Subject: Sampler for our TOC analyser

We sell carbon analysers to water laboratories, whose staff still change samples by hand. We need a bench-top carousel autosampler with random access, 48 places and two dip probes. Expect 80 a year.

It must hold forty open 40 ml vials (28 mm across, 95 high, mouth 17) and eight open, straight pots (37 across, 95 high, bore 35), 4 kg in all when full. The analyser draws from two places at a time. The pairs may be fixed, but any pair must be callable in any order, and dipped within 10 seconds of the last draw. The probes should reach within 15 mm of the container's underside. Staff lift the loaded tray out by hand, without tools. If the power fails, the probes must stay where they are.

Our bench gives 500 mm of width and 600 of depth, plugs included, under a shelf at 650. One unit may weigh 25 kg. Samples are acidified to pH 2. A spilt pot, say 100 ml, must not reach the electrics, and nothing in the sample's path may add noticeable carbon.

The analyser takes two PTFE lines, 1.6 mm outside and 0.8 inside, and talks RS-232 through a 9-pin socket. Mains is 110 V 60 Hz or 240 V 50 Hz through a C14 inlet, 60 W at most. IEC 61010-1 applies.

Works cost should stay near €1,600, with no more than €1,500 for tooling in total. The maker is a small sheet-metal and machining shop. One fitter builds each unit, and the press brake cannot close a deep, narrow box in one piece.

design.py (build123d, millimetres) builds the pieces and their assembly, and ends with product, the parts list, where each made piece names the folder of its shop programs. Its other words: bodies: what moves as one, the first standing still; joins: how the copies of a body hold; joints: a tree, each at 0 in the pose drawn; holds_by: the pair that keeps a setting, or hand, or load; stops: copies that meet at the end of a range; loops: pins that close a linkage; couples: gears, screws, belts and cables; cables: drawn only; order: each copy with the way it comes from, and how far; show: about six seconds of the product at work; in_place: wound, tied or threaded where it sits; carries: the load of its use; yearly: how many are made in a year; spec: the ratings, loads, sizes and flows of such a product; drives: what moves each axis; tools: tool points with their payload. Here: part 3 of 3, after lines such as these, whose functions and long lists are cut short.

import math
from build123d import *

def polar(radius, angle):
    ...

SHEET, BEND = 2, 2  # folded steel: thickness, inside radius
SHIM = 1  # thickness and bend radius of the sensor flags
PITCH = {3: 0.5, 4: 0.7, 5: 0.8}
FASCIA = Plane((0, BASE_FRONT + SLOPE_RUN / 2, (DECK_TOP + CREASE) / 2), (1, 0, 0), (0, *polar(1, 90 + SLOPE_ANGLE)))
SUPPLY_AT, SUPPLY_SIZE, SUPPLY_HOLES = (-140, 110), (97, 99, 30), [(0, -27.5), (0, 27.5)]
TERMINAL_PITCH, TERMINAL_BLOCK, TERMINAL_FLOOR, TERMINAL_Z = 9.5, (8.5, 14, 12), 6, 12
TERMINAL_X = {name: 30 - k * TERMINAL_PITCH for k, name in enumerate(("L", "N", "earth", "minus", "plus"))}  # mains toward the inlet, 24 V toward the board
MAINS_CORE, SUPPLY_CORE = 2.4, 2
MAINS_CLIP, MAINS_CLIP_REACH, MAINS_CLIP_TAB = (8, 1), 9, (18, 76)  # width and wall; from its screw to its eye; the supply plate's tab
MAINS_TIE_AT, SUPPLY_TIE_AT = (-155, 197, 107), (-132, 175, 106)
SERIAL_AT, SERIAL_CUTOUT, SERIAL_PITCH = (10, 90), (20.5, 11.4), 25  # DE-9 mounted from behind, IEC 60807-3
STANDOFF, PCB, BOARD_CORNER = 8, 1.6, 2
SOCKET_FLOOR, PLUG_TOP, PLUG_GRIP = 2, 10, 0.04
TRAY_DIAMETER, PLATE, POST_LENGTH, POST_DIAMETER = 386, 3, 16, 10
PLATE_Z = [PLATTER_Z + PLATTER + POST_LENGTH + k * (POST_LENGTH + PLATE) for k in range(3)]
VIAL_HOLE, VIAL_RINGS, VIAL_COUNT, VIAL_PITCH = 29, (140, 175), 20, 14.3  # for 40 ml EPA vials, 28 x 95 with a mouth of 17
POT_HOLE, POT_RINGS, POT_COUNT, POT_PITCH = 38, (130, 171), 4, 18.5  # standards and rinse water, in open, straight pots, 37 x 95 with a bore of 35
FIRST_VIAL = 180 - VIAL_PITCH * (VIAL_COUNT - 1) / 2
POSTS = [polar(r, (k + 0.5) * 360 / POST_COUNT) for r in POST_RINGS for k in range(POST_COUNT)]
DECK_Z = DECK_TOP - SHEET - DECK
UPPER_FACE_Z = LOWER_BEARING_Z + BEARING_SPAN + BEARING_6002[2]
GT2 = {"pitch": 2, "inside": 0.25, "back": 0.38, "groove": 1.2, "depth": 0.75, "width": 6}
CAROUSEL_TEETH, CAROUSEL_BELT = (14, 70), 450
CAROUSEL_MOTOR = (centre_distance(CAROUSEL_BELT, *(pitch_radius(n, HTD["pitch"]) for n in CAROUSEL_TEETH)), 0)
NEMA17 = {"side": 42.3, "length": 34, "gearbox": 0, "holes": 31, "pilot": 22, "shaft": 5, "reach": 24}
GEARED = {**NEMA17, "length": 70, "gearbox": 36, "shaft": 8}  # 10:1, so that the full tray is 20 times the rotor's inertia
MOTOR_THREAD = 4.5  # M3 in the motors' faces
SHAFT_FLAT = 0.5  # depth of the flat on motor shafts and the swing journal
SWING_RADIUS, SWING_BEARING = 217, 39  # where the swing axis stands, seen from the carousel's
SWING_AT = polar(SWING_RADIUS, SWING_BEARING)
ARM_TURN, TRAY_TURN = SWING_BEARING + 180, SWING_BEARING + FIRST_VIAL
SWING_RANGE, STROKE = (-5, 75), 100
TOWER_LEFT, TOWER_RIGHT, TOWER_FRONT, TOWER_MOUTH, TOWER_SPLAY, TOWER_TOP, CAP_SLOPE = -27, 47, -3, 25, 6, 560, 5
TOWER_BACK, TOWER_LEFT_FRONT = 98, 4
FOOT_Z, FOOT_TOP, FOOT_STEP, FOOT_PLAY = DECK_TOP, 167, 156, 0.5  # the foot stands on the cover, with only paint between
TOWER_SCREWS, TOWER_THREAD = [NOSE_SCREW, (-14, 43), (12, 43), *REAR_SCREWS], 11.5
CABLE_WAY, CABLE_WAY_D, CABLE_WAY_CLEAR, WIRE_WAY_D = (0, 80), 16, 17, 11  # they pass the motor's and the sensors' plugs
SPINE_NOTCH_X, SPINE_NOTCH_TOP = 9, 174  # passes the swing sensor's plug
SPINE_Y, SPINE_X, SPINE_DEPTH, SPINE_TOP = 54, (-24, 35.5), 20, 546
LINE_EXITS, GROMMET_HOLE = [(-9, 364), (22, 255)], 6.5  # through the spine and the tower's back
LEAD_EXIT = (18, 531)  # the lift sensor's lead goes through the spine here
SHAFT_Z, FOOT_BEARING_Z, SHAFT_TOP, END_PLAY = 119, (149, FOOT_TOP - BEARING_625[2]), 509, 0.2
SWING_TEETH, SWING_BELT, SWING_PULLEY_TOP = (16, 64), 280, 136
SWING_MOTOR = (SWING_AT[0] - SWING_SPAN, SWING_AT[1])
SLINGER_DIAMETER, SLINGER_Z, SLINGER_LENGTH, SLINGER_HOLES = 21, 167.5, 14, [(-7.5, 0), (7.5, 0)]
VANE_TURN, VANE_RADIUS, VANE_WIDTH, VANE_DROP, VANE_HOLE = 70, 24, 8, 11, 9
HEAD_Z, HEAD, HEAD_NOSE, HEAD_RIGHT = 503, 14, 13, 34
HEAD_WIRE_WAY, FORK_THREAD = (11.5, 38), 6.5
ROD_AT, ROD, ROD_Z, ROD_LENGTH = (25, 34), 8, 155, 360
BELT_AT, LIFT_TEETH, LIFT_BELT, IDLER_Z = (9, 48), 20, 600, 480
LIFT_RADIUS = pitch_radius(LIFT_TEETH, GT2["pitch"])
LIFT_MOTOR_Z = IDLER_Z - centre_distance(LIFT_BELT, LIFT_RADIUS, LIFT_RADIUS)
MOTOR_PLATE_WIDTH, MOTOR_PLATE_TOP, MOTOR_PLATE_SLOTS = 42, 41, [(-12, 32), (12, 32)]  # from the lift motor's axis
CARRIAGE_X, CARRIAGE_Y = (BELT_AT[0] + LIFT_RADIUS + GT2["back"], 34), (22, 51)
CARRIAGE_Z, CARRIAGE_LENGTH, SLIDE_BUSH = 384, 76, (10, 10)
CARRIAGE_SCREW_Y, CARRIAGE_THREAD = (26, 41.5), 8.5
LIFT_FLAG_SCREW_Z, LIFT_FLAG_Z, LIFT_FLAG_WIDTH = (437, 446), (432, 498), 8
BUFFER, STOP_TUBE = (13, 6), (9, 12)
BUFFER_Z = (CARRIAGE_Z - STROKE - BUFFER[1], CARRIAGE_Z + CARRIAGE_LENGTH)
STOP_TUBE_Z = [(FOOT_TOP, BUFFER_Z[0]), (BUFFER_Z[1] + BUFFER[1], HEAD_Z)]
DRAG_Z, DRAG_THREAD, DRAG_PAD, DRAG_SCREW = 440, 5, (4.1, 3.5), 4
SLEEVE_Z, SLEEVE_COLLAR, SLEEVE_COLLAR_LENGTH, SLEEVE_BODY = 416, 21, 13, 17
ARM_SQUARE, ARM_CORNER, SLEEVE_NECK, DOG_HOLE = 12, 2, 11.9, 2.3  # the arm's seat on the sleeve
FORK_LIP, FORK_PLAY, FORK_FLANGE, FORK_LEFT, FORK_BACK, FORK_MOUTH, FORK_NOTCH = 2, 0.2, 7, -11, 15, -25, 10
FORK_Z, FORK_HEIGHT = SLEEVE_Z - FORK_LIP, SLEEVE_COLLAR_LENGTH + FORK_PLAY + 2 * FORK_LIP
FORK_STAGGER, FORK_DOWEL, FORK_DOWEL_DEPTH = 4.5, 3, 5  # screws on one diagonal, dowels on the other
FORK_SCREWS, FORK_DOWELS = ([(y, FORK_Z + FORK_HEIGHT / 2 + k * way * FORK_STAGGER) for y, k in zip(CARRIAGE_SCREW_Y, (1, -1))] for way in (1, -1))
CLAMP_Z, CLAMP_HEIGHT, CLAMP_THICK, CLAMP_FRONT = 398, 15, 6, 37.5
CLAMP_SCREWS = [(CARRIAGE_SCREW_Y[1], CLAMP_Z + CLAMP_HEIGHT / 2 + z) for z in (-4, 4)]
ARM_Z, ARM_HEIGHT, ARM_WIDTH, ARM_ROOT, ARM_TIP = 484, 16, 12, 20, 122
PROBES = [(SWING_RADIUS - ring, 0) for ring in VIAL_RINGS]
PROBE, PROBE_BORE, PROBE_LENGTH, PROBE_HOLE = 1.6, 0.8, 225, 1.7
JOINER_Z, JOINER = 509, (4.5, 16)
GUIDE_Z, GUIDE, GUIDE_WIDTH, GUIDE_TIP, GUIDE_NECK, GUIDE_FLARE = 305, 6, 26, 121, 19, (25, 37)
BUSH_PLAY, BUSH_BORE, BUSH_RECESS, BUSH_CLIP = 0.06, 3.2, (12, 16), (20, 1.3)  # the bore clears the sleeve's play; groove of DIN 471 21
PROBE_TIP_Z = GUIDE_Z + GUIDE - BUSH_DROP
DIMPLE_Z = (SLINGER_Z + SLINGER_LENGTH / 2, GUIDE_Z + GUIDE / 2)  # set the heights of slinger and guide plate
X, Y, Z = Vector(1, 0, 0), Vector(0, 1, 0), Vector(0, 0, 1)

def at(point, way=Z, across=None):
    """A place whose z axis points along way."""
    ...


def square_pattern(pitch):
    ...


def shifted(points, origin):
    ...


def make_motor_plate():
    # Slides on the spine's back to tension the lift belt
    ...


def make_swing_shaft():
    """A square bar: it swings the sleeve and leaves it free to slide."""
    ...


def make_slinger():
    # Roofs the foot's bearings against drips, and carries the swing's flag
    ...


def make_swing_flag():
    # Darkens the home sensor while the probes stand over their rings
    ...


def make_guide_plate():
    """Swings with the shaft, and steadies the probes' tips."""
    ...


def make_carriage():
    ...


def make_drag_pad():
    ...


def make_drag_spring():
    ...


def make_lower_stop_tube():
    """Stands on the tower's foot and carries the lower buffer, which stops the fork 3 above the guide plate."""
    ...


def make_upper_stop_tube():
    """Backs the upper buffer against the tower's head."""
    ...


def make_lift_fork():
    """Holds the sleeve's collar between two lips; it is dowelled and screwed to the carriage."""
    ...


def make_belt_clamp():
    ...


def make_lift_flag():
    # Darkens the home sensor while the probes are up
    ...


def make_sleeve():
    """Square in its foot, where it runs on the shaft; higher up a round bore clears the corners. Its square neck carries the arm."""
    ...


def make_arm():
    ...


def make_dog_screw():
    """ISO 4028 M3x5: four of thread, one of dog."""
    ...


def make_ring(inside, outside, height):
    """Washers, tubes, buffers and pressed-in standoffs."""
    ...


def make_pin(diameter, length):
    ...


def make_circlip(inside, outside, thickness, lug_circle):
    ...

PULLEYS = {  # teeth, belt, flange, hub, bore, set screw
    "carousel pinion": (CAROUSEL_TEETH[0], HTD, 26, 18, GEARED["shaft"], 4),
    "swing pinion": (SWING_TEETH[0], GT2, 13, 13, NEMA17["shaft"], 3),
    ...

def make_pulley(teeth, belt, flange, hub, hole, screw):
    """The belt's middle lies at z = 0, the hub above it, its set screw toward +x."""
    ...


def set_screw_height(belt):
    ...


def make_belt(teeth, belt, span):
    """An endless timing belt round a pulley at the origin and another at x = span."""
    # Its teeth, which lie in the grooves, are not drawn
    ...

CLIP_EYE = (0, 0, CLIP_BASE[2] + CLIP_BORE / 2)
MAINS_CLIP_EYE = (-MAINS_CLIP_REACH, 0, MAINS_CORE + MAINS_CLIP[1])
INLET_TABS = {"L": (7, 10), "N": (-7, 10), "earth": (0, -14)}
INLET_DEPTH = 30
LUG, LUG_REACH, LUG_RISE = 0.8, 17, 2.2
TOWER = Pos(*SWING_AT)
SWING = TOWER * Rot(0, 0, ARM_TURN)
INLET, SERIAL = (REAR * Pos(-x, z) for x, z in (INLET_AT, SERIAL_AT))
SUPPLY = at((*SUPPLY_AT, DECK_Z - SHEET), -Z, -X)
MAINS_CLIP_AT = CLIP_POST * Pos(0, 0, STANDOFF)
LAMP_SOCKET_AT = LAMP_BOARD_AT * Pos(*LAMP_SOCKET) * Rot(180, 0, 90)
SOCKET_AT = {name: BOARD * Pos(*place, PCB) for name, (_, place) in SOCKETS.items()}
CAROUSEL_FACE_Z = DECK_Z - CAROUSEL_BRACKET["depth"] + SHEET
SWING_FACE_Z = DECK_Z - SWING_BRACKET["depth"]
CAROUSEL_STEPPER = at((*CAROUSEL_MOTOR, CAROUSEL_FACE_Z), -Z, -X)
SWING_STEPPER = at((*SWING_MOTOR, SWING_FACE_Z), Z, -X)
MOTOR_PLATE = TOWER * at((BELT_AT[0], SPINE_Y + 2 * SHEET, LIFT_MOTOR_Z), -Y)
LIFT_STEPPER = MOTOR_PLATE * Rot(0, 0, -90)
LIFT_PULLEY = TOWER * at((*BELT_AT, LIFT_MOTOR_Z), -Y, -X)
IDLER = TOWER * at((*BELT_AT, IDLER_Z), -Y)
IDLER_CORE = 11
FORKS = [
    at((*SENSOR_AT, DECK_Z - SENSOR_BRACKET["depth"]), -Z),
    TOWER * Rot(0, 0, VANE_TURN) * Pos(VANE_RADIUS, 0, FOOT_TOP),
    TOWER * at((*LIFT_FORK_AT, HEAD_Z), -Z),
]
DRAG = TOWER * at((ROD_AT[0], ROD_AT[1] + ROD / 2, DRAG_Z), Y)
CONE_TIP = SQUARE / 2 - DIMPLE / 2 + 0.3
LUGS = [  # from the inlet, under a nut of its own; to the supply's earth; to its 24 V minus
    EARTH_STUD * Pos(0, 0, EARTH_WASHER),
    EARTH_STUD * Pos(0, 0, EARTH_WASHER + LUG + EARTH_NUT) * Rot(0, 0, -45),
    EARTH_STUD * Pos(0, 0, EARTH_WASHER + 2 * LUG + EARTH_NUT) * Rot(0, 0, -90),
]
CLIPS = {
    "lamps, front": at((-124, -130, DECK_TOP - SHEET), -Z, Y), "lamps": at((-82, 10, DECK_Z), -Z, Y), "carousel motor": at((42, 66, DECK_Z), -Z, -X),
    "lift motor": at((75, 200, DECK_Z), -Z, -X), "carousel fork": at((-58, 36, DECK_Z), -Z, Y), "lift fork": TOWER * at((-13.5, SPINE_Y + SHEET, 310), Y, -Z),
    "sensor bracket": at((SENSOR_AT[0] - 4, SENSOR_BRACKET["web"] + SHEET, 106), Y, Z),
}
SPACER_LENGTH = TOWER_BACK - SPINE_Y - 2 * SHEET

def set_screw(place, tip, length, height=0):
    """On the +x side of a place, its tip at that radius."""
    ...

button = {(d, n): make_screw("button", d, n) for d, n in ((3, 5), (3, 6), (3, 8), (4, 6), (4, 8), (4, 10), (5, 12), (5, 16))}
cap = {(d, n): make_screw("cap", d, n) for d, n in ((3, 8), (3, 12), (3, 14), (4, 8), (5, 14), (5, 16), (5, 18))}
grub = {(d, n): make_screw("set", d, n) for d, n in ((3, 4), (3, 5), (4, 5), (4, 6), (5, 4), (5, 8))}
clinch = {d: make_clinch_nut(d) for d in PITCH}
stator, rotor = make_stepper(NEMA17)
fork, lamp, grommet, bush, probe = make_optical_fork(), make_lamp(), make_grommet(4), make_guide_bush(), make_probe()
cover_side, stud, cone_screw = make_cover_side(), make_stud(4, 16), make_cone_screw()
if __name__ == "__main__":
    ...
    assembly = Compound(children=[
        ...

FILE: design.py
        SWING * Pos(0, 0, SHAFT_Z) * make_swing_shaft(),  # Swing shaft-1
        SWING * Pos(0, 0, SLINGER_Z) * make_slinger(),  # Slinger-1
        set_screw(SWING * Rot(0, 0, -90), CONE_TIP, 6, DIMPLE_Z[0]) * cone_screw,  # Slinger set screw-1
        TOWER * Pos(0, 0, SLINGER_Z + SLINGER_LENGTH) * Rot(0, 0, VANE_TURN) * make_swing_flag(),  # Swing flag-1
        *[SWING * Pos(*p, SLINGER_Z + SLINGER_LENGTH + SHIM) * button[3, 6] for p in SLINGER_HOLES],  # Swing flag screw
        SWING * Pos(0, 0, GUIDE_Z) * make_guide_plate(),  # Guide plate-1
        set_screw(SWING * Rot(0, 0, -90), CONE_TIP, 6, DIMPLE_Z[1]) * cone_screw,  # Guide set screw-1
        *[SWING * Pos(*p, GUIDE_Z + GUIDE) * bush for p in PROBES],  # Guide bush
        *[SWING * Pos(*p, GUIDE_Z - 1.2) * make_circlip(BUSH_CLIP[0], 24.6, 1.2, 23.2) for p in PROBES],  # Bush circlip

        TOWER * Pos(*ROD_AT, ROD_Z) * make_pin(ROD, ROD_LENGTH),  # Guide rod-1
        set_screw(TOWER * Pos(*ROD_AT), ROD / 2, 5, HEAD_Z + HEAD / 2) * grub[4, 5],  # Rod set screw-1
        TOWER * Pos(*ROD_AT, STOP_TUBE_Z[0][0]) * make_lower_stop_tube(),  # Lower stop tube-1
        TOWER * Pos(*ROD_AT, STOP_TUBE_Z[1][0]) * make_upper_stop_tube(),  # Upper stop tube-1
        *[TOWER * Pos(*ROD_AT, z) * make_ring(ROD - 0.1, *BUFFER) for z in BUFFER_Z],  # Buffer
        MOTOR_PLATE * make_motor_plate(),  # Motor plate-1
        *[MOTOR_PLATE * Pos(*p, 2 * SHEET) * clinch[4] for p in MOTOR_PLATE_SLOTS],  # Motor plate nut
        *[MOTOR_PLATE * at((*p, 0), -Z) * button[4, 6] for p in MOTOR_PLATE_SLOTS],  # Motor plate screw
        LIFT_STEPPER * stator,  # Lift stator-1
        LIFT_STEPPER * Rot(0, 0, -90) * rotor,  # Lift rotor-1
        *[LIFT_STEPPER * Pos(*p, SHEET) * button[3, 6] for p in square_pattern(NEMA17["holes"])],  # Lift motor screw
        LIFT_PULLEY * make_pulley(*PULLEYS["lift pulley"]),  # Lift pulley-1
        set_screw(LIFT_PULLEY, NEMA17["shaft"] / 2 - SHAFT_FLAT, 5, set_screw_height(GT2)) * grub[3, 5],  # Lift pulley screw-1
        IDLER * make_pulley(*PULLEYS["idler"]),  # Idler wheel-1
        TOWER * at((BELT_AT[0], SPINE_Y, IDLER_Z), -Y) * make_ring(5.05, 8, IDLER_CORE),  # Idler core-1
        TOWER * at((BELT_AT[0], SPINE_Y - IDLER_CORE, IDLER_Z), -Y) * button[5, 16],  # Idler screw-1
        TOWER * at((BELT_AT[0], SPINE_Y + SHEET, IDLER_Z), Y) * clinch[5],  # Idler nut-1
        TOWER * at((*BELT_AT, LIFT_MOTOR_Z), Y, Z) * make_belt((LIFT_TEETH, LIFT_TEETH), GT2, IDLER_Z - LIFT_MOTOR_Z),  # Lift belt-1
        TOWER * Pos(0, 0, CARRIAGE_Z) * make_carriage(),  # Carriage-1
        *[TOWER * Pos(*ROD_AT, CARRIAGE_Z + z) * make_ring(ROD + 0.06, *SLIDE_BUSH) for z in (0, CARRIAGE_LENGTH - SLIDE_BUSH[1])],  # Slide bush
        TOWER * Pos(0, 0, FORK_Z) * make_lift_fork(),  # Lift fork-1
        *[TOWER * at((CARRIAGE_X[0] - FORK_FLANGE, y, z), -X) * cap[3, 14] for y, z in FORK_SCREWS],  # Fork screw
        *[TOWER * at((CARRIAGE_X[0] - FORK_FLANGE + 1, y, z), X) * make_pin(FORK_DOWEL, 10) for y, z in FORK_DOWELS],  # Fork dowel
        TOWER * Pos(0, 0, CLAMP_Z) * make_belt_clamp(),  # Belt clamp-1
        *[TOWER * at((CARRIAGE_X[0] - CLAMP_THICK, y, z), -X) * cap[3, 12] for y, z in CLAMP_SCREWS],  # Clamp screw
        DRAG * make_drag_pad(),  # Drag pad-1
        DRAG * Pos(0, 0, DRAG_PAD[1]) * make_drag_spring(),  # Drag spring-1
        TOWER * at((ROD_AT[0], CARRIAGE_Y[1], DRAG_Z), Y) * grub[5, DRAG_SCREW],  # Drag screw-1
        TOWER * at((CARRIAGE_X[0], CARRIAGE_SCREW_Y[0], LIFT_FLAG_Z[0]), -X, Z) * make_lift_flag(),  # Lift flag-1
        *[TOWER * at((CARRIAGE_X[0] - SHIM, CARRIAGE_SCREW_Y[0], z), -X) * button[3, 6] for z in LIFT_FLAG_SCREW_Z],  # Lift flag screw
        SWING * Pos(0, 0, SLEEVE_Z) * make_sleeve(),  # Sleeve-1
        SWING * Pos(0, 0, ARM_Z) * make_arm(),  # Arm-1
        set_screw(SWING * Rot(0, 0, 180), SLEEVE_NECK / 2, 4, ARM_Z + ARM_HEIGHT / 2) * make_dog_screw(),  # Arm set screw-1
        *[SWING * Pos(*p, PROBE_TIP_Z) * probe for p in PROBES],  # Probe
        *[set_screw(SWING * Pos(*p) * Rot(0, 0, 90), PROBE / 2, 5, ARM_Z + ARM_HEIGHT / 2) * grub[3, 5] for p in PROBES],  # Probe set screw
        *[SWING * Pos(*p, JOINER_Z) * make_ring(PROBE - 0.3, *JOINER) for p in PROBES],  # Tube joiner
    ])


def copies(name, last, first=1):
    return [f"{name}-{k}" for k in range(first, last + 1)]


def made(name, material, finish, **more):
    return {name: {"folder": name.lower().replace(" ", "_"), "material": material, "finish": finish, **more}}


def bought(what, *names, **more):
    return {name: {"bought": what, **more} for name in names}


def thread(size, start, end, male=False, pitch=None):
    return {"male": male, "d": size, "pitch": pitch or PITCH[size], "from": list(start), "to": list(end)}


def pulley_thread(name):
    _, belt, _, hub, hole, size = PULLEYS[name]
    return [thread(size, (hub / 2, 0, set_screw_height(belt)), (hole / 2, 0, set_screw_height(belt)))]


def put(names, way=Z, travel=30, **more):
    return {"put": [names] if isinstance(names, str) else names, "from": list(way), "travel": travel, **more}


def first(name):
    return {"put": [name]}


def group(name, *steps):
    return {"group": name, "steps": list(steps)}


def laid(name):
    return {"put": [name], "in_place": "threaded"}


def radial(angle):
    return Vector(*polar(1, angle))


def pairs(some, others, how):
    return [[a, b, how] for a, b in zip(some, others if isinstance(others, list) else [others] * len(some))]


ALUMINIUM, STEEL = "aluminium 6061-T6", "steel DC01"
GREY, BLUE, TEAL, BLACK = "#b9bab2 paint", "#17628c anodised aluminium", "#1b5f66 anodised aluminium", "#141416 plastic"
DARK_GREY = "#5d645d paint"
GEAR_MOTOR = "stepper motor NEMA 17, 1.8 deg, 0.26 N m, 0.8 A, with planetary gearbox 10:1"
MOTOR_42 = "stepper motor NEMA 17, 1.8 deg, 0.26 N m, 0.8 A"
IDLER_UNIT = "GT2 idler pulley 20 teeth with ball bearings"
OUT = FASCIA.z_dir
BOARD_SOCKETS = ["Power socket-1", *copies("Signal socket", 4), *copies("Motor socket", 3), "Lamp socket-1"]
BOARD_PLUGS = [name.replace("socket", "plug") for name in BOARD_SOCKETS]
LAMP_COPIES = [*copies("Green lamp", 2), "Red lamp-1"]
POST_TOTAL = len(POSTS)
TRAY = [*copies("Tray foot", POST_TOTAL), "Tray floor-1", *copies("Tray spacer", 2 * POST_TOTAL), *copies("Rack plate", 2), *copies("Tray screw", POST_TOTAL)]


def wire(diameter, finish, *points):
    return {"d": diameter, "finish": finish, "through": [[p[2] if len(p) > 2 else "frame", list(Vector(p[0])), list(Vector(p[1]).normalized())] for p in points]}


def leaving(place, point, way):
    """Where a lead leaves a piece."""
    return (place * Pos(point)).position, (place * Pos(Vector(point) + way)).position - (place * Pos(point)).position


def entering(place, point, way):
    spot, out = leaving(place, point, way)
    return spot, -out


def in_tower(x, y, z, way, body="frame"):
    return (SWING_AT[0] + x, SWING_AT[1] + y, z), way, body

def motor_lead(place, size):
    return leaving(place, (size["side"] / 2 + 3, 0, 4.5 - size["length"]), X)


def plug_end(name, x=0):
    return entering(SOCKET_AT[name], (x, 0, PLUG_TOP), Z)


def terminal(name, aside=0):
    return SUPPLY, (TERMINAL_X[name] + aside, SUPPLY_SIZE[1] / 2, TERMINAL_Z), Y


def mains_run(name, side):
    """From the inlet through tie and clip to the supply; side: -1 for the left core, 1 for the right."""
    aside = X * side * MAINS_CORE / 2
    tie = [(Vector(MAINS_TIE_AT) + aside + Z * end, Z) for end in (-1.5, 1.5)]
    clip = [entering(MAINS_CLIP_AT, Vector(MAINS_CLIP_EYE) - aside + Y * end * MAINS_CLIP[0] / 2, Y) for end in (1, -1)]
    return inlet_tab(name), *tie, *clip, entering(*terminal(name))


def through_supply_tie(side):
    return [(Vector(SUPPLY_TIE_AT) + X * side * SUPPLY_CORE / 2 + Z * end, -Z) for end in (1.5, -1.5)]


def inlet_tab(name):
    return leaving(INLET, (*INLET_TABS[name], -INLET_DEPTH), -Z)


def lug_barrel(k):
    return LUGS[k], (LUG_REACH, 0, LUG_RISE), X


def through_spine(x, z):
    return in_tower(x, SPINE_Y - 2, z, Y), in_tower(x, SPINE_Y + SHEET + 2, z, Y)


def probe_top(k):
    return (*leaving(SWING, (*PROBES[k], JOINER_Z + JOINER[1]), Z), "arm")


def to_analyser(k):
    x, z = LINE_EXITS[k]
    return *through_spine(x, z), in_tower(x, TOWER_BACK + 12, z, Y)


def down_cable_way(x, y):
    return [in_tower(CABLE_WAY[0] + x, CABLE_WAY[1] + y, z, -Z) for z in (FOOT_STEP + 3, DECK_Z - 3)]


def through_clip(name):
    return [leaving(CLIPS[name], Vector(CLIP_EYE) + X * end, X) for end in (-4, 4)]


# Rails
#   Mains, 110 or 240 V, 0.8 A: C14 inlet, T2A fuse and two-pole switch (the only stop: it cuts all drives) to the power supply; 0.75 mm2.
#     L and N are tied together at the inlet and clipped at the supply, whose terminals are covered.
#   Earth: inlet to the cover's stud, and on to the supply, whose case bonds the drive deck; pillars and screws bond floor pan and tower.
#     The 24 V minus is earthed at the same stud, so that mains on it blows the fuse; 0.75 mm2.
#   24 V, 3.2 A from the power supply: control board J1, fuse F1, drivers A1 to A3; 2 A at most is drawn.
#     Suppressor diode D1 clamps what the carousel motor feeds back when the tray is turned by hand.
#   5 V, 1 A from converter U1: microcontroller U2, RS-232 transceiver U3, three forks and three lamps; 0.15 A is drawn.
# Drives and inputs (no encoders or fans: steps are counted from each fork; the lift's drag pad needs no current)
#   Carousel motor, set to 0.4 A a phase: driver A1, J2. Swing motor, 0.8 A: A2, J3. Lift motor, 0.8 A: A3, J4. Four cores of 0.34 mm2 each.
#   Carousel, swing and lift forks: J5, J6, J7 to U2. Lamps: J8. Serial socket: J9 to U3.
LINE, BLACK_SHEATH, GREY_SHEATH, EARTH = "#d8d8d4 plastic", "black plastic", "grey plastic", "#6fa82a plastic"
CABLES = [
    wire(MAINS_CORE, "brown plastic", *mains_run("L", -1)),
    wire(MAINS_CORE, "blue plastic", *mains_run("N", 1)),
    wire(MAINS_CORE, EARTH, inlet_tab("earth"), ((-163, 198, 70), (-1, 0, 0.5)), ((-174, 201, 110), Z), entering(*lug_barrel(0))),
    wire(MAINS_CORE, EARTH, leaving(*lug_barrel(1)), entering(*terminal("earth"))),
    wire(MAINS_CORE, EARTH, leaving(*lug_barrel(2)), entering(*terminal("minus", 1.2))),
    wire(SUPPLY_CORE, "red plastic", leaving(*terminal("plus")), *through_supply_tie(1), ((-116, 160, 90), (0.7, -0.7, 0)), ((-60, 119, 88), (1, -0.35, 0)), ((0, 103, 93), (1, 0, 0.2)), plug_end("power", -1.25)),
    wire(SUPPLY_CORE, BLACK_SHEATH, leaving(*terminal("minus", -1.2)), *through_supply_tie(-1), ((-118, 158, 87), (0.7, -0.7, 0)), ((-60, 120, 83), (1, -0.3, 0)), ((0, 108, 88), (1, 0, 0.2)), plug_end("power", 1.25)),
    wire(3.5, GREY_SHEATH, motor_lead(CAROUSEL_STEPPER, GEARED), ((68, 22, 127), Y), *through_clip("carousel motor"), ((-5, 95, 100), (-0.4, 0.8, -0.4)), ((-35, 170, 88), (-0.5, 0.85, 0)), plug_end("carousel motor")),
    wire(3.5, GREY_SHEATH, motor_lead(SWING_STEPPER, NEMA17), ((-25, 155, 79), (-1, 0.3, 0.1)), plug_end("swing motor")),
    wire(
        3.5, GREY_SHEATH, motor_lead(LIFT_STEPPER, NEMA17), *down_cable_way(1.8, 0.6), ((148, 202, 114), (-1, -0.2, 0)), *through_clip("lift motor"),
        ((42, 183, 102), (-0.7, -0.5, -0.4)), plug_end("lift motor"),
    ),
    wire(
        2.2, BLACK_SHEATH, leaving(FORKS[0], (-3.9, -3.2, 7), -Y), ((-55, 13, 78), Z), ((-55, 3, 89), (0, -1, 0.3)), *through_clip("sensor bracket"), ((-56, 10, 127), (0, 0.9, 0.4)),
        *through_clip("carousel fork"), ((-46, 85, 104), (0.1, 0.9, -0.4)), ((-48, 120, 98), (-0.3, 1, 0)), plug_end("carousel fork"),
    ),
    wire(
        2.2, BLACK_SHEATH, leaving(FORKS[1], (3.9, 3.2, 7.5), Y), in_tower(0, 38, 172, Y), in_tower(SPINE_NOTCH_X - 2, SPINE_Y + 1, 170.5, Y), in_tower(2, 69, 169, (-0.4, 0.9, -0.2)), *down_cable_way(-1.2, -2.1),
        ((146, 200, 102), (-1, -0.2, -0.3)), ((40, 205, 94), -X), plug_end("swing fork"),
    ),
    wire(
        2.2, BLACK_SHEATH, leaving(FORKS[2], (-3.9, -3.2, 7.5), -Y), in_tower(*HEAD_WIRE_WAY, HEAD_Z + 3, Z), in_tower(*HEAD_WIRE_WAY, HEAD_Z + HEAD + 5, Z), *through_spine(*LEAD_EXIT),
        in_tower(6, 74, 512, (-0.5, 0, -0.85)), in_tower(-17.5, 70, 460, -Z), in_tower(-17.5, 66, 360, -Z), *through_clip("lift fork"),
        in_tower(-17.5, 81, 230, -Z), in_tower(-17.5, 81, 178, -Z), in_tower(-10, 81, 168, (1, 0, -0.2)), *down_cable_way(-2, 1.2),
        ((148, 203, 93), (-1, -0.3, -0.3)), ((55, 195, 88), -X), plug_end("lift fork"),
    ),
    wire(4, GREY_SHEATH, leaving(LAMP_SOCKET_AT, (0, 0, PLUG_TOP), Z), ((-124, -168, 100), (0, 0.5, 0.85)), *through_clip("lamps, front"), ((-112, -60, 126), (0.4, 0.9, 0)), *through_clip("lamps"), ((-66, 80, 98), (0.3, 0.9, -0.2)), plug_end("lamps")),
    wire(3, GREY_SHEATH, leaving(SERIAL, (0, 0, -SHEET - 10), -Z), ((8, 195, 80), -Y), ((14, 152, 92), (0.2, -0.9, 0.3)), plug_end("serial")),
    # PTFE lines, 1.6 x 0.8, from the inner and the outer probe to the analyser; they are drawn only to just behind the tower
    wire(
        PROBE, LINE, probe_top(0), in_tower(-42, -25, 544, (0.6, 0.7, 0.25), "arm"), in_tower(-12, 12, 545, (0.4, 0.9, -0.2)), in_tower(-17, 30, 518, (-0.2, 0.1, -1)), in_tower(-17, 30, 467, -Z), in_tower(-22, 33, 430, -Z),
        in_tower(-20, 36, 385, (0.2, 0.1, -1)), *to_analyser(0),
    ),
    wire(
        PROBE, LINE, probe_top(1), in_tower(-25, -27, 539, (1, 0, 0), "arm"), in_tower(-16, -27, 529, (0.35, 0.1, -0.9), "arm"), in_tower(-6, -20, 484, (0.45, 0.2, -0.85), "arm"),
        in_tower(24, 5, 460, (0.8, 0.5, -0.25)), in_tower(37, 12, 435, -Z), in_tower(37, 14, 300, -Z), in_tower(35.5, 36, 258, (-0.3, 0.8, -0.4)), *to_analyser(1),
    ),
]

product = {
    "name": "Carousel autosampler for a TOC analyser",
    "yearly": 80,
    "pieces": {
        **made("Chassis", STEEL, "zinc steel"),
        **made("Supply plate", STEEL, "zinc steel"),
        **made("Cover", STEEL, GREY),
        **made("Cover side", STEEL, GREY),
        **made("Drip hood", STEEL, GREY),
        **made("Label plate", STEEL, GREY),
        **made("Label film", "PET", "clear"),
        **made("Label", "PET", "#868a89 plastic"),
        **made("Control board", "FR4", "green plastic"),
        **made("Lamp board", "FR4", "green plastic"),
        **made("Drive deck", ALUMINIUM, "aluminium"),
        **made("Pillar", ALUMINIUM, "aluminium"),
        **made("Carousel bracket", STEEL, "zinc steel"),
        **made("Swing bracket", STEEL, "zinc steel"),
        **made("Sensor bracket", STEEL, "zinc steel"),
        **made("Spindle housing", ALUMINIUM, GREY),  # two-pack epoxy, on the collar only, brushed on once it stands in the drive deck
        **made("Spindle", "stainless steel 303", "stainless steel"),
        **made("Carousel wheel", ALUMINIUM, "aluminium"),
        **made("Carousel flag", "stainless steel 304", "stainless steel"),
        **made("Platter hub", ALUMINIUM, "#141416 anodised aluminium"),
        **made("Platter", "aluminium 5052-H32", "#141416 anodised aluminium"),
        **made("Tray pin", "stainless steel 303", "stainless steel"),
        **made("Tray floor", "PET", BLACK),  # gloss black PETG sheet, which bends where acrylic cracks
        **made("Rack plate", "PET", BLACK),
        **made("Tray spacer", "acetal (POM)", BLACK),
        **made("Tray foot", "acetal (POM)", BLACK),
        **made("Tower foot", ALUMINIUM, GREY),  # two-pack epoxy; bores, threads and the spine's seat are masked
        **made("Swing spacer", ALUMINIUM, "aluminium"),
        **made("Spine", STEEL, DARK_GREY),
        **made("Motor plate", STEEL, DARK_GREY),
        **made("Tower head", ALUMINIUM, TEAL),
        **made("Tower right", STEEL, GREY),
        **made("Tower left", STEEL, GREY),
        **made("Tower cap", STEEL, GREY),
        **made("Swing shaft", "stainless steel 303", "stainless steel"),
        **made("Slinger", ALUMINIUM, GREY),  # two-pack epoxy; the square seat and threads are masked
        **made("Swing flag", "stainless steel 304", "stainless steel"),
        **made("Guide plate", ALUMINIUM, "#5f7f83 anodised aluminium"),
        **made("Guide bush", "PTFE", "white plastic"),
        **made("Carriage", ALUMINIUM, TEAL),
        **made("Lift fork", ALUMINIUM, TEAL),
        **made("Belt clamp", ALUMINIUM, "#141416 anodised aluminium"),
        **made("Drag pad", "acetal (POM)", "white plastic"),
        **made("Drag spring", "stainless steel 304", "stainless steel"),
        **made("Lower stop tube", ALUMINIUM, "#141416 anodised aluminium"),
        **made("Upper stop tube", ALUMINIUM, "aluminium"),
        **made("Lift flag", "stainless steel 304", "stainless steel"),
        **made("Sleeve", "acetal (POM)", "white plastic"),
        **made("Arm", ALUMINIUM, BLUE),
        **made("Probe", "stainless steel 316", "stainless steel"),
        **bought("ISO7380 M3x5", "Supply screw"),  # the supply takes 3 of screw at most
        **bought("ISO7380 M3x6", "Clip screw", "Board screw", "Lamp board screw", "Carousel flag screw", "Carousel motor screw", "Swing motor screw", "Swing flag screw", "Lift motor screw", "Lift flag screw"),
        **bought("ISO7380 M3x8", "Inlet screw", "Shell screw"),
        **bought("ISO7380 M4x6", "Motor plate screw"),
        **bought("ISO7380 M4x8", "Side screw", "Shell side screw"),
        **bought("ISO7380 M4x8", "Spacer screw", finish="zinc steel"),
        **bought("ISO7380 M4x10", "Foot screw", "Spine screw"),
        **bought("ISO7380 M5x12", "Pillar screw"),
        **bought("ISO7380 M5x16", "Idler screw"),
        **bought("ISO4762 M3x8", "Sensor screw"),
        **bought("ISO4762 M3x12", "Clamp screw"),
        **bought("ISO4762 M3x14", "Fork screw"),
        **bought("ISO4762 M4x8", "Bracket screw", "Sensor bracket screw", "Supply plate screw"),
        **bought("ISO4762 M5x14", "Housing screw"),
        **bought("ISO4762 M5x16", "Hub screw", finish="stainless steel"),
        **bought("ISO4762 M5x18", "Tower screw"),  # the rear two run in through holes, and are fitted with thread sealant
        **bought("ISO10642 M4x14", "Platter screw"),
        **bought("ISO10642 M5x16", "Deck screw"),
        **bought("ISO4762 M3x50", "Tray screw", finish="blackened steel"),
        **bought("dog point set screw ISO 4028 M3x5, A2", "Arm set screw", material="stainless steel 304", threads=[thread(3, (0, 0, 0), (0, 0, -4), True)]),
        **bought("nylon-tipped set screw M3x5, A2", "Probe set screw", material="stainless steel 304", finish="blackened steel", threads=[thread(3, (0, 0, 0), (0, 0, -5), True)]),
        # Set screws, and all screws that turn or slide with an axis, are fitted with thread-locker
        **bought("ISO4026 M3x4", "Swing pinion screw"),
        **bought("ISO4026 M3x5", "Lift pulley screw", finish="blackened steel"),
        **bought("cone point set screw ISO 4027 M3x6, A2", "Slinger set screw", "Guide set screw", material="stainless steel 304", threads=[thread(3, (0, 0, 0), (0, 0, -4.8), True)]),
        **bought("ISO4026 M4x5", "Carousel pinion screw", "Rod set screw"),
        **bought("ISO4026 M4x6", "Swing pulley screw", "Hub set screw"),
        **bought("ISO4026 M5x4", "Drag screw"),
        **bought("ISO4026 M5x8", "Wheel set screw"),
        **bought("ISO4032 M4", "Earth nut", "Deck nut"),
        **bought("toothed lock washer DIN 6798 A 4.3", "Earth washer", material="spring steel", finish="zinc steel"),
        **bought("ORING 42x2.5", "Housing seal", material="rubber EPDM"),
        **bought("O-ring 94 x 2, EPDM 70 Shore A", "Foot seal", material="rubber EPDM", finish="black rubber"),
        **bought("CLINCH M3", "Inlet nut", "Sensor nut", "Clip nut"),
        **bought("CLINCH M4", "Foot nut", "Side nut", "Motor plate nut"),
        **bought("CLINCH M5", "Idler nut"),
        **bought("STANDOFF M3x8", "Lamp standoff"),
        **bought("hexagon spacer M3, male and female, 8 long", "Board standoff", "Clip post", material="brass C360", finish="nickel", threads=[thread(3, (0, 0, 0), (0, 0, -6), True), thread(3, (0, 0, STANDOFF), (0, 0, STANDOFF - 6))]),
        **bought("STUD M4x16", "Earth stud", "Deck stud", finish=GREY),  # pressed in flush before the cover is coated; threads and earth point are masked
        **bought("hexagon spacer M4, 40 long", "Shell spacer", material="brass C360", finish="nickel", threads=[thread(4, (0, 0, 0), (0, 0, SPACER_LENGTH))]),
        **bought("ISO2338 6x28", "Stop pin"),
        **bought("ISO2338 4x16", "Tower dowel"),
        **bought("ISO2338 3x10", "Fork dowel"),
        **bought("ISO2338 6x14", "Hub dowel"),
        **bought("BEARING 6002", "Spindle bearing outer", "Spindle bearing inner"),
        **bought("BEARING 625", "Swing bearing outer", "Swing bearing inner"),
        **bought("circlip DIN 472 32 x 1.2", "Bore circlip", material="spring steel", finish="blackened steel", flexible=True),
        **bought("circlip DIN 471 21 x 1.2, stainless", "Bush circlip", material="stainless spring steel 301", finish="stainless steel", flexible=True),
        **bought("hardened and ground stainless shafting 8 h6 x 360", "Guide rod", material="stainless steel 420", finish="stainless steel"),
        **bought("dry polymer plain bush 8 x 10 x 10", "Slide bush", material="acetal (POM)", finish="dark grey plastic"),
        **bought("rubber buffer ring 8 x 13 x 6", "Buffer", material="rubber EPDM", finish="black rubber"),
        **bought("screw-on rubber foot 19 x 11", "Rubber foot", material="rubber", finish="black rubber"),
        **bought("grommet 4 x 6.5 for 2 mm sheet", "Grommet", material="silicone", finish="white rubber"),
        **bought("tube joiner for 1.6 mm line", "Tube joiner", material="silicone", finish="#b9b98f rubber"),
        **bought("grommet 1.5 x 6.5 for 2 mm sheet", "Line grommet", material="silicone", finish="white rubber"),
        **bought("split grommet 3 x 11 for 2 mm sheet", "Lead grommet", material="rubber EPDM", finish="#3a403a rubber"),
        **bought("split cable bush 8 x 16 x 20", "Wire bush", material="rubber EPDM", finish="black rubber"),
        **bought("split cable bush 3 x 11 x 8", "Head bush", material="rubber EPDM", finish="black rubber"),
        **bought("adhesive cable clip for leads to 4.5", "Cable clip", material="PA6", finish="white plastic"),
        **bought("screw-on P-clip for a bundle of 4.8", "Mains clip", material="PA6 V0", finish="white plastic"),
        **bought("cable tie 2.5 x 100", "Mains tie", "Supply tie", material="PA6 V0", finish="white plastic"),
        **bought("clip-on cover for a 5-way terminal block, 9.5 pitch", "Terminal cover", material="PC V0", finish="clear"),
        **bought(GEAR_MOTOR, "Carousel stator", finish="black paint", grams=400, threads=[thread(3, (*p, 0), (*p, -MOTOR_THREAD)) for p in square_pattern(GEARED["holes"])]),
        **bought(GEAR_MOTOR, "Carousel rotor", finish="steel", grams=120),
        **bought(MOTOR_42, "Swing stator", "Lift stator", finish="black paint", grams=175, threads=[thread(3, (*p, 0), (*p, -MOTOR_THREAD)) for p in square_pattern(NEMA17["holes"])]),
        **bought(MOTOR_42, "Swing rotor", "Lift rotor", finish="steel", grams=50),
        **bought("timing pulley HTD 5M 14 teeth, bore 8", "Carousel pinion", material=ALUMINIUM, finish="aluminium", threads=pulley_thread("carousel pinion")),
        **bought("timing pulley GT2 16 teeth, bore 5", "Swing pinion", material=ALUMINIUM, finish="aluminium", threads=pulley_thread("swing pinion")),
        **bought("timing pulley GT2 64 teeth, bore 5", "Swing pulley", material=ALUMINIUM, finish="aluminium", threads=pulley_thread("swing pulley")),
        **bought("timing pulley GT2 20 teeth, bore 5", "Lift pulley", material=ALUMINIUM, finish="aluminium", threads=pulley_thread("lift pulley")),
        **bought(IDLER_UNIT, "Idler wheel", "Idler core", material=ALUMINIUM, finish="aluminium"),
        **bought("timing belt HTD 450-5M-9", "Carousel belt", material="rubber CR", finish="black rubber"),
        **bought("timing belt GT2 280 x 6", "Swing belt", material="rubber CR", finish="black rubber"),
        **bought("timing belt GT2 600 x 6", "Lift belt", material="rubber CR", finish="black rubber"),
        **bought("slotted optical sensor 5 V 20 mA, 3.2 mm gap, with leads", "Optical fork", material="PC", finish="black plastic", grams=3),
        **bought("enclosed power supply 100-240 V AC to 24 V 3.2 A 75 W", "Power supply", finish="aluminium", grams=250, threads=[thread(3, (*p, 0), (*p, 5)) for p in SUPPLY_HOLES]),
        **bought("IEC C14 mains inlet 250 V 10 A with two-pole switch and T2A fuse", "Mains inlet", material="PA6-GF30 V0", finish="black plastic", grams=35),
        **bought("D-sub socket DE-9", "Serial socket", finish="steel", grams=8, threads=[thread(3, (s * SERIAL_PITCH / 2, 0, 0), (s * SERIAL_PITCH / 2, 0, -3)) for s in (-1, 1)]),
        **bought("D-sub jack post M3", "Jack post", material="brass C360", finish="nickel", threads=[thread(3, (0, 0, 0), (0, 0, -6), True)]),
        **bought("crimp ring terminal M4", "Earth lug", material="copper", finish="tin"),
        **bought("LED light bar 10 x 7 green, 10 mA", "Green lamp", material="PC", finish="#1f7a4a plastic"),
        **bought("LED light bar 10 x 7 red, 10 mA", "Red lamp", material="PC", finish="#8c3320 plastic"),
        **{f"{use} {part}": {"bought": f"JST XH {n}-way {kind} 3 A", "material": "PA6 V0", "finish": "white plastic"}
           for use, n in (("Power", 2), ("Signal", 3), ("Motor", 4), ("Lamp", 5)) for part, kind in (("socket", "header"), ("plug", "plug"))},
    },
    "bodies": {
        "frame": ["Chassis-1"],
        "carousel": [
            "Spindle-1", *copies("Spindle bearing inner", 2), "Carousel wheel-1", "Wheel set screw-1", "Carousel flag-1", *copies("Carousel flag screw", 2),
            "Platter hub-1", "Hub set screw-1", "Hub screw-1", "Hub dowel-1", "Tray pin-1", "Platter-1", *copies("Platter screw", 4), *TRAY,
        ],
        "shaft": [
            "Swing shaft-1", *copies("Swing bearing inner", 3), "Swing pulley-1", "Swing pulley screw-1", "Slinger-1", "Slinger set screw-1", "Swing flag-1",
            *copies("Swing flag screw", 2), "Guide plate-1", "Guide set screw-1", *copies("Guide bush", 2), *copies("Bush circlip", 2),
        ],
        "arm": ["Sleeve-1", "Arm-1", "Arm set screw-1", *copies("Probe", 2), *copies("Probe set screw", 2), *copies("Tube joiner", 2)],
        "carriage": [
            "Carriage-1", *copies("Slide bush", 2), "Lift fork-1", *copies("Fork screw", 2), *copies("Fork dowel", 2), "Belt clamp-1", *copies("Clamp screw", 2),
            "Drag pad-1", "Drag spring-1", "Drag screw-1", "Lift flag-1", *copies("Lift flag screw", 2),
        ],
        "carousel rotor": ["Carousel rotor-1", "Carousel pinion-1", "Carousel pinion screw-1"],
        "swing rotor": ["Swing rotor-1", "Swing pinion-1", "Swing pinion screw-1"],
        "lift rotor": ["Lift rotor-1", "Lift pulley-1", "Lift pulley screw-1"],
        "idler": ["Idler wheel-1"],
    },
    "joins": [
        *pairs([*copies("Foot nut", 4), *copies("Side nut", 6)], "Chassis-1", "press"),
        *pairs([*copies("Inlet nut", 2), *copies("Deck stud", 4), "Earth stud-1"], "Cover-1", "press"),
        *pairs(copies("Cover side", 2), "Cover-1", "weld"),  # TIG from outside, tight all along, and ground smooth
        ["Drip hood-1", "Cover-1", "weld"],  # TIG along its top
        *pairs(BOARD_SOCKETS, "Control board-1", "solder"),
        *pairs([*LAMP_COPIES, "Lamp socket-2"], "Lamp board-1", "solder"),
        *pairs([*BOARD_PLUGS, "Lamp plug-2"], [*BOARD_SOCKETS, "Lamp socket-2"], "press"),  # held by their contacts and friction ramps
        ["Label plate-1", "Cover-1", "glue"],  # both are coated first; polyurethane adhesive sealant fills the lap all round
        *pairs(copies("Lamp standoff", 4), "Label plate-1", "press"),
        *pairs(["Label film-1", "Label-1"], ["Label plate-1", "Label film-1"], "glue"),
        *pairs(copies("Cable clip", 7), ["Cover-1", *["Drive deck-1"] * 4, "Spine-1", "Sensor bracket-1"], "glue"),
        *pairs(copies("Sensor nut", 2), "Sensor bracket-1", "press"),
        ["Clip nut-1", "Supply plate-1", "press"],
        ["Terminal cover-1", "Power supply-1", "snap"],
        *pairs(copies("Spindle bearing inner", 2), "Spindle-1", "press"),
        ["Bore circlip-1", "Spindle housing-1", "snap"],
        ["Hub dowel-1", "Platter hub-1", "press"],
        ["Tray pin-1", "Platter-1", "press"],
        *pairs(copies("Tray foot", POST_TOTAL), "Platter-1", "rests"),
        *pairs(copies("Tower dowel", 2), "Drive deck-1", "press"),
        *pairs([*copies("Stop pin", 2), *copies("Swing bearing outer", 2), "Wire bush-1"], "Tower foot-1", "press"),
        *pairs(["Swing bearing outer-3", "Head bush-1"], "Tower head-1", "press"),
        *pairs(copies("Fork dowel", 2), "Lift fork-1", "press"),
        *pairs(["Idler nut-1", *copies("Motor plate nut", 2)], "Spine-1", "press"),
        *pairs(["Tower left-1", "Tower cap-1", "Tower cap-1"], ["Tower right-1", "Tower right-1", "Tower left-1"], "weld"),  # TIG, ground flush
        *pairs(copies("Bush circlip", 2), copies("Guide bush", 2), "snap"),
        *pairs(copies("Slide bush", 2), "Carriage-1", "press"),  # sold oversize, and drawn as pressed in
        *pairs(copies("Buffer", 2), "Guide rod-1", "press"),
        *pairs(copies("Tube joiner", 2), copies("Probe", 2), "press"),
    ],
    "joints": [
        {"name": "carousel", "type": "hinge", "on": "frame", "moves": "carousel", "at": [0, 0, UPPER_FACE_Z], "axis": [0, 0, 1]},
        {"name": "swing", "type": "hinge", "on": "frame", "moves": "shaft", "at": [*SWING_AT, FOOT_BEARING_Z[0]], "axis": [0, 0, 1], "range": list(SWING_RANGE)},
        {"name": "lift", "type": "slide", "on": "shaft", "moves": "arm", "at": [*SWING_AT, SLEEVE_Z], "axis": [0, 0, 1], "range": [-STROKE, 0]},
        {"name": "carriage", "type": "slide", "on": "frame", "moves": "carriage", "at": [*shifted([ROD_AT], SWING_AT)[0], CARRIAGE_Z], "axis": [0, 0, 1], "range": [-STROKE, 0], "holds_by": ["Drag pad-1", "Guide rod-1"]},
        {"name": "carousel rotor", "type": "hinge", "on": "frame", "moves": "carousel rotor", "at": [*CAROUSEL_MOTOR, CAROUSEL_FACE_Z], "axis": [0, 0, 1]},
        {"name": "swing rotor", "type": "hinge", "on": "frame", "moves": "swing rotor", "at": [*SWING_MOTOR, SWING_FACE_Z], "axis": [0, 0, 1]},
        {"name": "lift rotor", "type": "hinge", "on": "frame", "moves": "lift rotor", "at": list(LIFT_STEPPER.position), "axis": [0, -1, 0]},
        {"name": "idler", "type": "hinge", "on": "frame", "moves": "idler", "at": list(IDLER.position), "axis": [0, -1, 0]},
    ],
    "stops": [
        {"joint": "carriage", "at": -STROKE, "between": ["Carriage-1", "Buffer-1"]},
        {"joint": "carriage", "at": 0, "between": ["Carriage-1", "Buffer-2"]},
    ],
    "loops": [{"between": ["arm", "carriage"], "at": [*SWING_AT, SLEEVE_Z + SLEEVE_COLLAR_LENGTH / 2], "axis": [0, 0, 1]}],
    "couples": [
        {"follows": "carousel rotor", "drive": "carousel", "ratio": CAROUSEL_TEETH[1] / CAROUSEL_TEETH[0], "between": ["Carousel pinion-1", "Carousel wheel-1"], "belt": "Carousel belt-1"},
        {"follows": "swing rotor", "drive": "swing", "ratio": SWING_TEETH[1] / SWING_TEETH[0], "between": ["Swing pinion-1", "Swing pulley-1"], "belt": "Swing belt-1"},
        {"follows": "lift rotor", "drive": "carriage", "ratio": math.degrees(1 / LIFT_RADIUS), "between": ["Lift pulley-1", "Belt clamp-1"], "belt": "Lift belt-1"},
        {"follows": "idler", "drive": "lift rotor", "between": ["Idler wheel-1", "Lift pulley-1"], "belt": "Lift belt-1"},
    ],
    "drives": [
        {"joint": "carousel", "by": ["Carousel stator-1", "Carousel rotor-1"], "rated": 2.5, "peak": 5, "speed": 45},  # 0.13 N m at half current, 50:1, 80 %
        {"joint": "swing", "by": ["Swing stator-1", "Swing rotor-1"], "rated": 0.5, "peak": 1.0, "speed": 60},
        {"joint": "lift", "by": ["Lift stator-1", "Lift rotor-1"], "rated": 20, "peak": 40, "speed": 80},
    ],
    "tools": [
        {"on": "Probe-1", "at": list((SWING * Pos(*PROBES[0], PROBE_TIP_Z)).position), "payload_kg": 0.1},
        {"on": "Tray floor-1", "at": [0, 0, PLATE_Z[0] + PLATE], "payload_kg": 4},
    ],
    "carries": [{"on": ["Tray floor-1"], "newtons": 40}],
    "cables": CABLES,
    "order": [
        # The base is built in the upturned cover, wired in the open, and closed by the floor pan
        first("Cover-1"),
        put([*copies("Deck stud", 4), "Earth stud-1"]),
        put(copies("Inlet nut", 2), -Y),
        put("Cover side-1", -X),
        put("Cover side-2", X),
        put("Drip hood-1", Y),
        group("label plate", first("Label plate-1"), put(copies("Lamp standoff", 4), OUT)),
        put("@label plate", -OUT, 150),
        put("Label film-1", OUT),
        put("Label-1", OUT),
        group("lamps", first("Lamp board-1"), put(LAMP_COPIES, OUT), put("Lamp socket-2", -OUT)),
        put("@lamps", -OUT, 150),
        put(copies("Lamp board screw", 4), -OUT),
        group(
            "deck",
            first("Drive deck-1"),
            put(copies("Tower dowel", 2)),
            group(
                "spindle unit",
                first("Spindle-1"),
                put(["Spindle bearing outer-1", "Spindle bearing inner-1"], -Z, 50),
                put(["Spindle bearing outer-2", "Spindle bearing inner-2"], Z, 60),
                put("Spindle housing-1", -Z, 110),
                put("Bore circlip-1", Z, 50),
            ),
            put("@spindle unit", -Z, 60),
            put(copies("Housing screw", 4), -Z),
            put("Housing seal-1", Z, 50),  # once the collar's paint is dry
            put(copies("Board standoff", 6), -Z),
            put(copies("Pillar", 4), -Z),
            put(copies("Deck screw", 4)),
        ),
        put("@deck", -Z, 180),
        put(copies("Deck nut", 4), -Z),
        put(copies("Cable clip", 5), -Z),
        group("wheel", first("Carousel wheel-1"), put("Carousel flag-1"), put(copies("Carousel flag screw", 2))),
        put("@wheel", -Z, 130),
        put("Wheel set screw-1", -radial(TRAY_TURN), 60),
        group(
            "carousel sensor",
            first("Sensor bracket-1"),
            put(copies("Sensor nut", 2)),
            put("Optical fork-1", -Z),
            put(copies("Sensor screw", 2), -Z),
            put("Cable clip-7", Y),
        ),
        {"put": ["@carousel sensor"], "path": [[-35, 0, 0], [0, 0, -140]]},
        put(copies("Sensor bracket screw", 2), -Z, 130),  # tightened with the flag in the middle of the gap
        group(
            "carousel drive",
            first("Carousel bracket-1"),
            put(["Carousel stator-1", "Carousel rotor-1"], Z, 100),
            put(copies("Carousel motor screw", 4), -Z),
            put("Carousel pinion-1", -Z),
            put("Carousel pinion screw-1", -X),
        ),
        put("@carousel drive", -Z, 140),
        laid("Carousel belt-1"),
        put(copies("Bracket screw", 4), -Z),
        group(
            "tower",
            first("Tower foot-1"),
            put(["Swing bearing outer-1", "Swing bearing inner-1"]),
            put("Swing spacer-1"),
            put(["Swing bearing outer-2", "Swing bearing inner-2"]),
            put(copies("Stop pin", 2)),
            put("Wire bush-1"),
            put("Optical fork-2"),
            put(copies("Sensor screw", 4, 3)),
            group(
                "spine",
                first("Spine-1"),
                put(["Idler nut-1", "Cable clip-6"], Y),
                put([*copies("Motor plate nut", 2), *copies("Grommet", 2), "Lead grommet-1"], -Y),
                put(copies("Shell spacer", 3), Y),
                put(copies("Spacer screw", 3), -Y),
            ),
            put("@spine"),
            put(copies("Spine screw", 2), Y, 50),
            put("Guide rod-1", Z, 400),
            put("Lower stop tube-1", Z, 400),
            put("Buffer-1", Z, 300),
            group(
                "shaft",
                first("Swing shaft-1"),
                group("slinger", first("Slinger-1"), put("Swing flag-1"), put(copies("Swing flag screw", 2))),
                put("@slinger", -Z, 70),
                put("Slinger set screw-1", radial(ARM_TURN - 90)),
                group("guide", first("Guide plate-1"), put(copies("Guide bush", 2)), put(copies("Bush circlip", 2), -Z)),
                put("@guide", Z, 230),
                put("Guide set screw-1", radial(ARM_TURN - 90)),
            ),
            put("@shaft", Z, 60),
            group(
                "slide",
                first("Carriage-1"),
                put("Slide bush-1", -Z),
                put("Slide bush-2"),
                group("fork", first("Lift fork-1"), put(copies("Fork dowel", 2), X)),
                put("@fork", -X),
                put(copies("Fork screw", 2), -X, 50),
                put("Lift flag-1", -X),
                put(copies("Lift flag screw", 2), -X),
                group("arm", first("Sleeve-1"), put("Arm-1"), put("Arm set screw-1", radial(SWING_BEARING))),
                put("@arm", radial(FORK_MOUTH - 90)),
            ),
            put("@slide", Z, 170),
            *[put(name, Y, 50) for name in ("Drag pad-1", "Drag spring-1", "Drag screw-1")],  # through the spine; the screw ends flush
            put("Buffer-2", Z, 90),
            put("Upper stop tube-1", Z, 90),
            put(["Idler wheel-1", "Idler core-1"], -X, 50),
            put("Idler screw-1", -Y),
            group(
                "lift drive",
                first("Motor plate-1"),
                put(["Lift stator-1", "Lift rotor-1"], Y, 40),
                put(copies("Lift motor screw", 4), -Y),
                put("Lift pulley-1", -Y),
                put("Lift pulley screw-1", -X),
            ),
            put("@lift drive", Y, 70),
            laid("Lift belt-1"),
            put(copies("Motor plate screw", 2), Y, 50),
            {"put": ["Belt clamp-1"], "path": [[-2, 0, 0], [0, -70, 0]]},
            put(copies("Clamp screw", 2), -X, 50),
            group(
                "head",
                first("Tower head-1"),
                put(["Swing bearing outer-3", "Swing bearing inner-3"], -Z),
                put("Optical fork-3", -Z),
                put(copies("Sensor screw", 6, 5), -Z),
                put("Head bush-1"),
            ),
            put("@head", Z, 60),
            put(copies("Spine screw", 4, 3), Y),
            put("Rod set screw-1", X),
            group("shell", first("Tower right-1"), put("Tower left-1", -X), put("Tower cap-1"), put(copies("Line grommet", 2), Y)),
            put("@shell", Z, 420),
            put([*copies("Shell screw", 2), *copies("Spacer screw", 6, 4)], Y),
            put("Shell side screw-1", -X),
            put("Foot seal-1", -Z),
        ),
        put("@tower", Z, 60),
        put(copies("Tower screw", len(TOWER_SCREWS)), -Z),
        put("Swing pulley-1", -Z),
        put("Swing pulley screw-1", radial(ARM_TURN)),
        group(
            "swing drive",
            first("Swing bracket-1"),
            put(["Swing stator-1", "Swing rotor-1"], -Z),
            put(copies("Swing motor screw", 4)),
            put("Swing pinion-1"),
            put("Swing pinion screw-1", -X),
        ),
        put("@swing drive", -Z, 140),
        laid("Swing belt-1"),
        put(copies("Bracket screw", 8, 5), -Z),
        group("supply", first("Supply plate-1"), put("Clip nut-1"), put("Clip post-1", -Z), put("Power supply-1", -Z), put(copies("Supply screw", 2))),
        put("@supply", -Z, 140),
        put(copies("Supply plate screw", 2), -Z),
        group("controller", first("Control board-1"), put(BOARD_SOCKETS, -Z)),
        put("@controller", -Z, 140),
        put(copies("Board screw", 6), -Z),
        put("Mains inlet-1", Y, 50),
        put(copies("Inlet screw", 2), Y),
        put("Serial socket-1", -Y),
        put(copies("Jack post", 2), Y),
        *[put(name, -Z) for name in ("Earth washer-1", "Earth lug-1", "Earth nut-1", "Earth lug-2", "Earth lug-3", "Earth washer-2", "Earth nut-2")],
        *[put(name, -Z) for name in ("Mains clip-1", "Clip screw-1", "Terminal cover-1")],
        *[{"put": [name], "in_place": "tied"} for name in ("Mains tie-1", "Supply tie-1")],
        put(BOARD_PLUGS, -Z),
        put("Lamp plug-2", -OUT),
        group(
            "floor",
            first("Chassis-1"),
            put(copies("Foot nut", 4)),
            put(copies("Side nut", 3), X),
            put(copies("Side nut", 6, 4), -X),
            put(copies("Rubber foot", 4), -Z),
            put(copies("Foot screw", 4), -Z),
        ),
        put("@floor", -Z, 40),
        put(copies("Pillar screw", 4), -Z),
        put(copies("Side screw", 3), -X),
        put(copies("Side screw", 6, 4), X),
        group("hub", first("Platter hub-1"), put("Hub dowel-1")),
        put("@hub", Z, 50),
        put("Hub screw-1"),
        put("Hub set screw-1", -radial(TRAY_TURN)),
        group("platter", first("Platter-1"), put("Tray pin-1")),
        {"put": ["@platter"], "path": [[0, 0, 45], list(radial(ARM_TURN) * 450)]},
        put(copies("Platter screw", 4)),
        group(
            "tray",
            first("Tray floor-1"),
            put(copies("Tray foot", POST_TOTAL), -Z),
            put(copies("Tray spacer", POST_TOTAL)),
            put("Rack plate-1"),
            put(copies("Tray spacer", 2 * POST_TOTAL, POST_TOTAL + 1)),
            put("Rack plate-2"),
            put(copies("Tray screw", POST_TOTAL), Z, 60),
        ),
        {"put": ["@tray"], "path": [[0, 0, 35], list(radial(ARM_TURN) * 450)]},
        put(copies("Probe", 2), Z, 240),
        put(copies("Probe set screw", 2), radial(ARM_TURN + 90)),
        put(copies("Tube joiner", 2)),
    ],
    "show": [
        {"move": {"lift": -STROKE}, "seconds": 1.3},
        {"move": {"lift": 0}, "seconds": 1.3},
        {"move": {"carousel": -4 * VIAL_PITCH, "swing": SWING_RANGE[1]}, "seconds": 1.3},
        {"move": {"carousel": -FIRST_VIAL - (POT_COUNT - 1) / 2 * POT_PITCH, "swing": 0}, "seconds": 1.3},
        {"move": {"lift": -STROKE}, "seconds": 1.3},
    ],
    "spec": {"grams": 22000, "size": [None, None, TOWER_TOP], "volts": 240, "watts": 60},
}
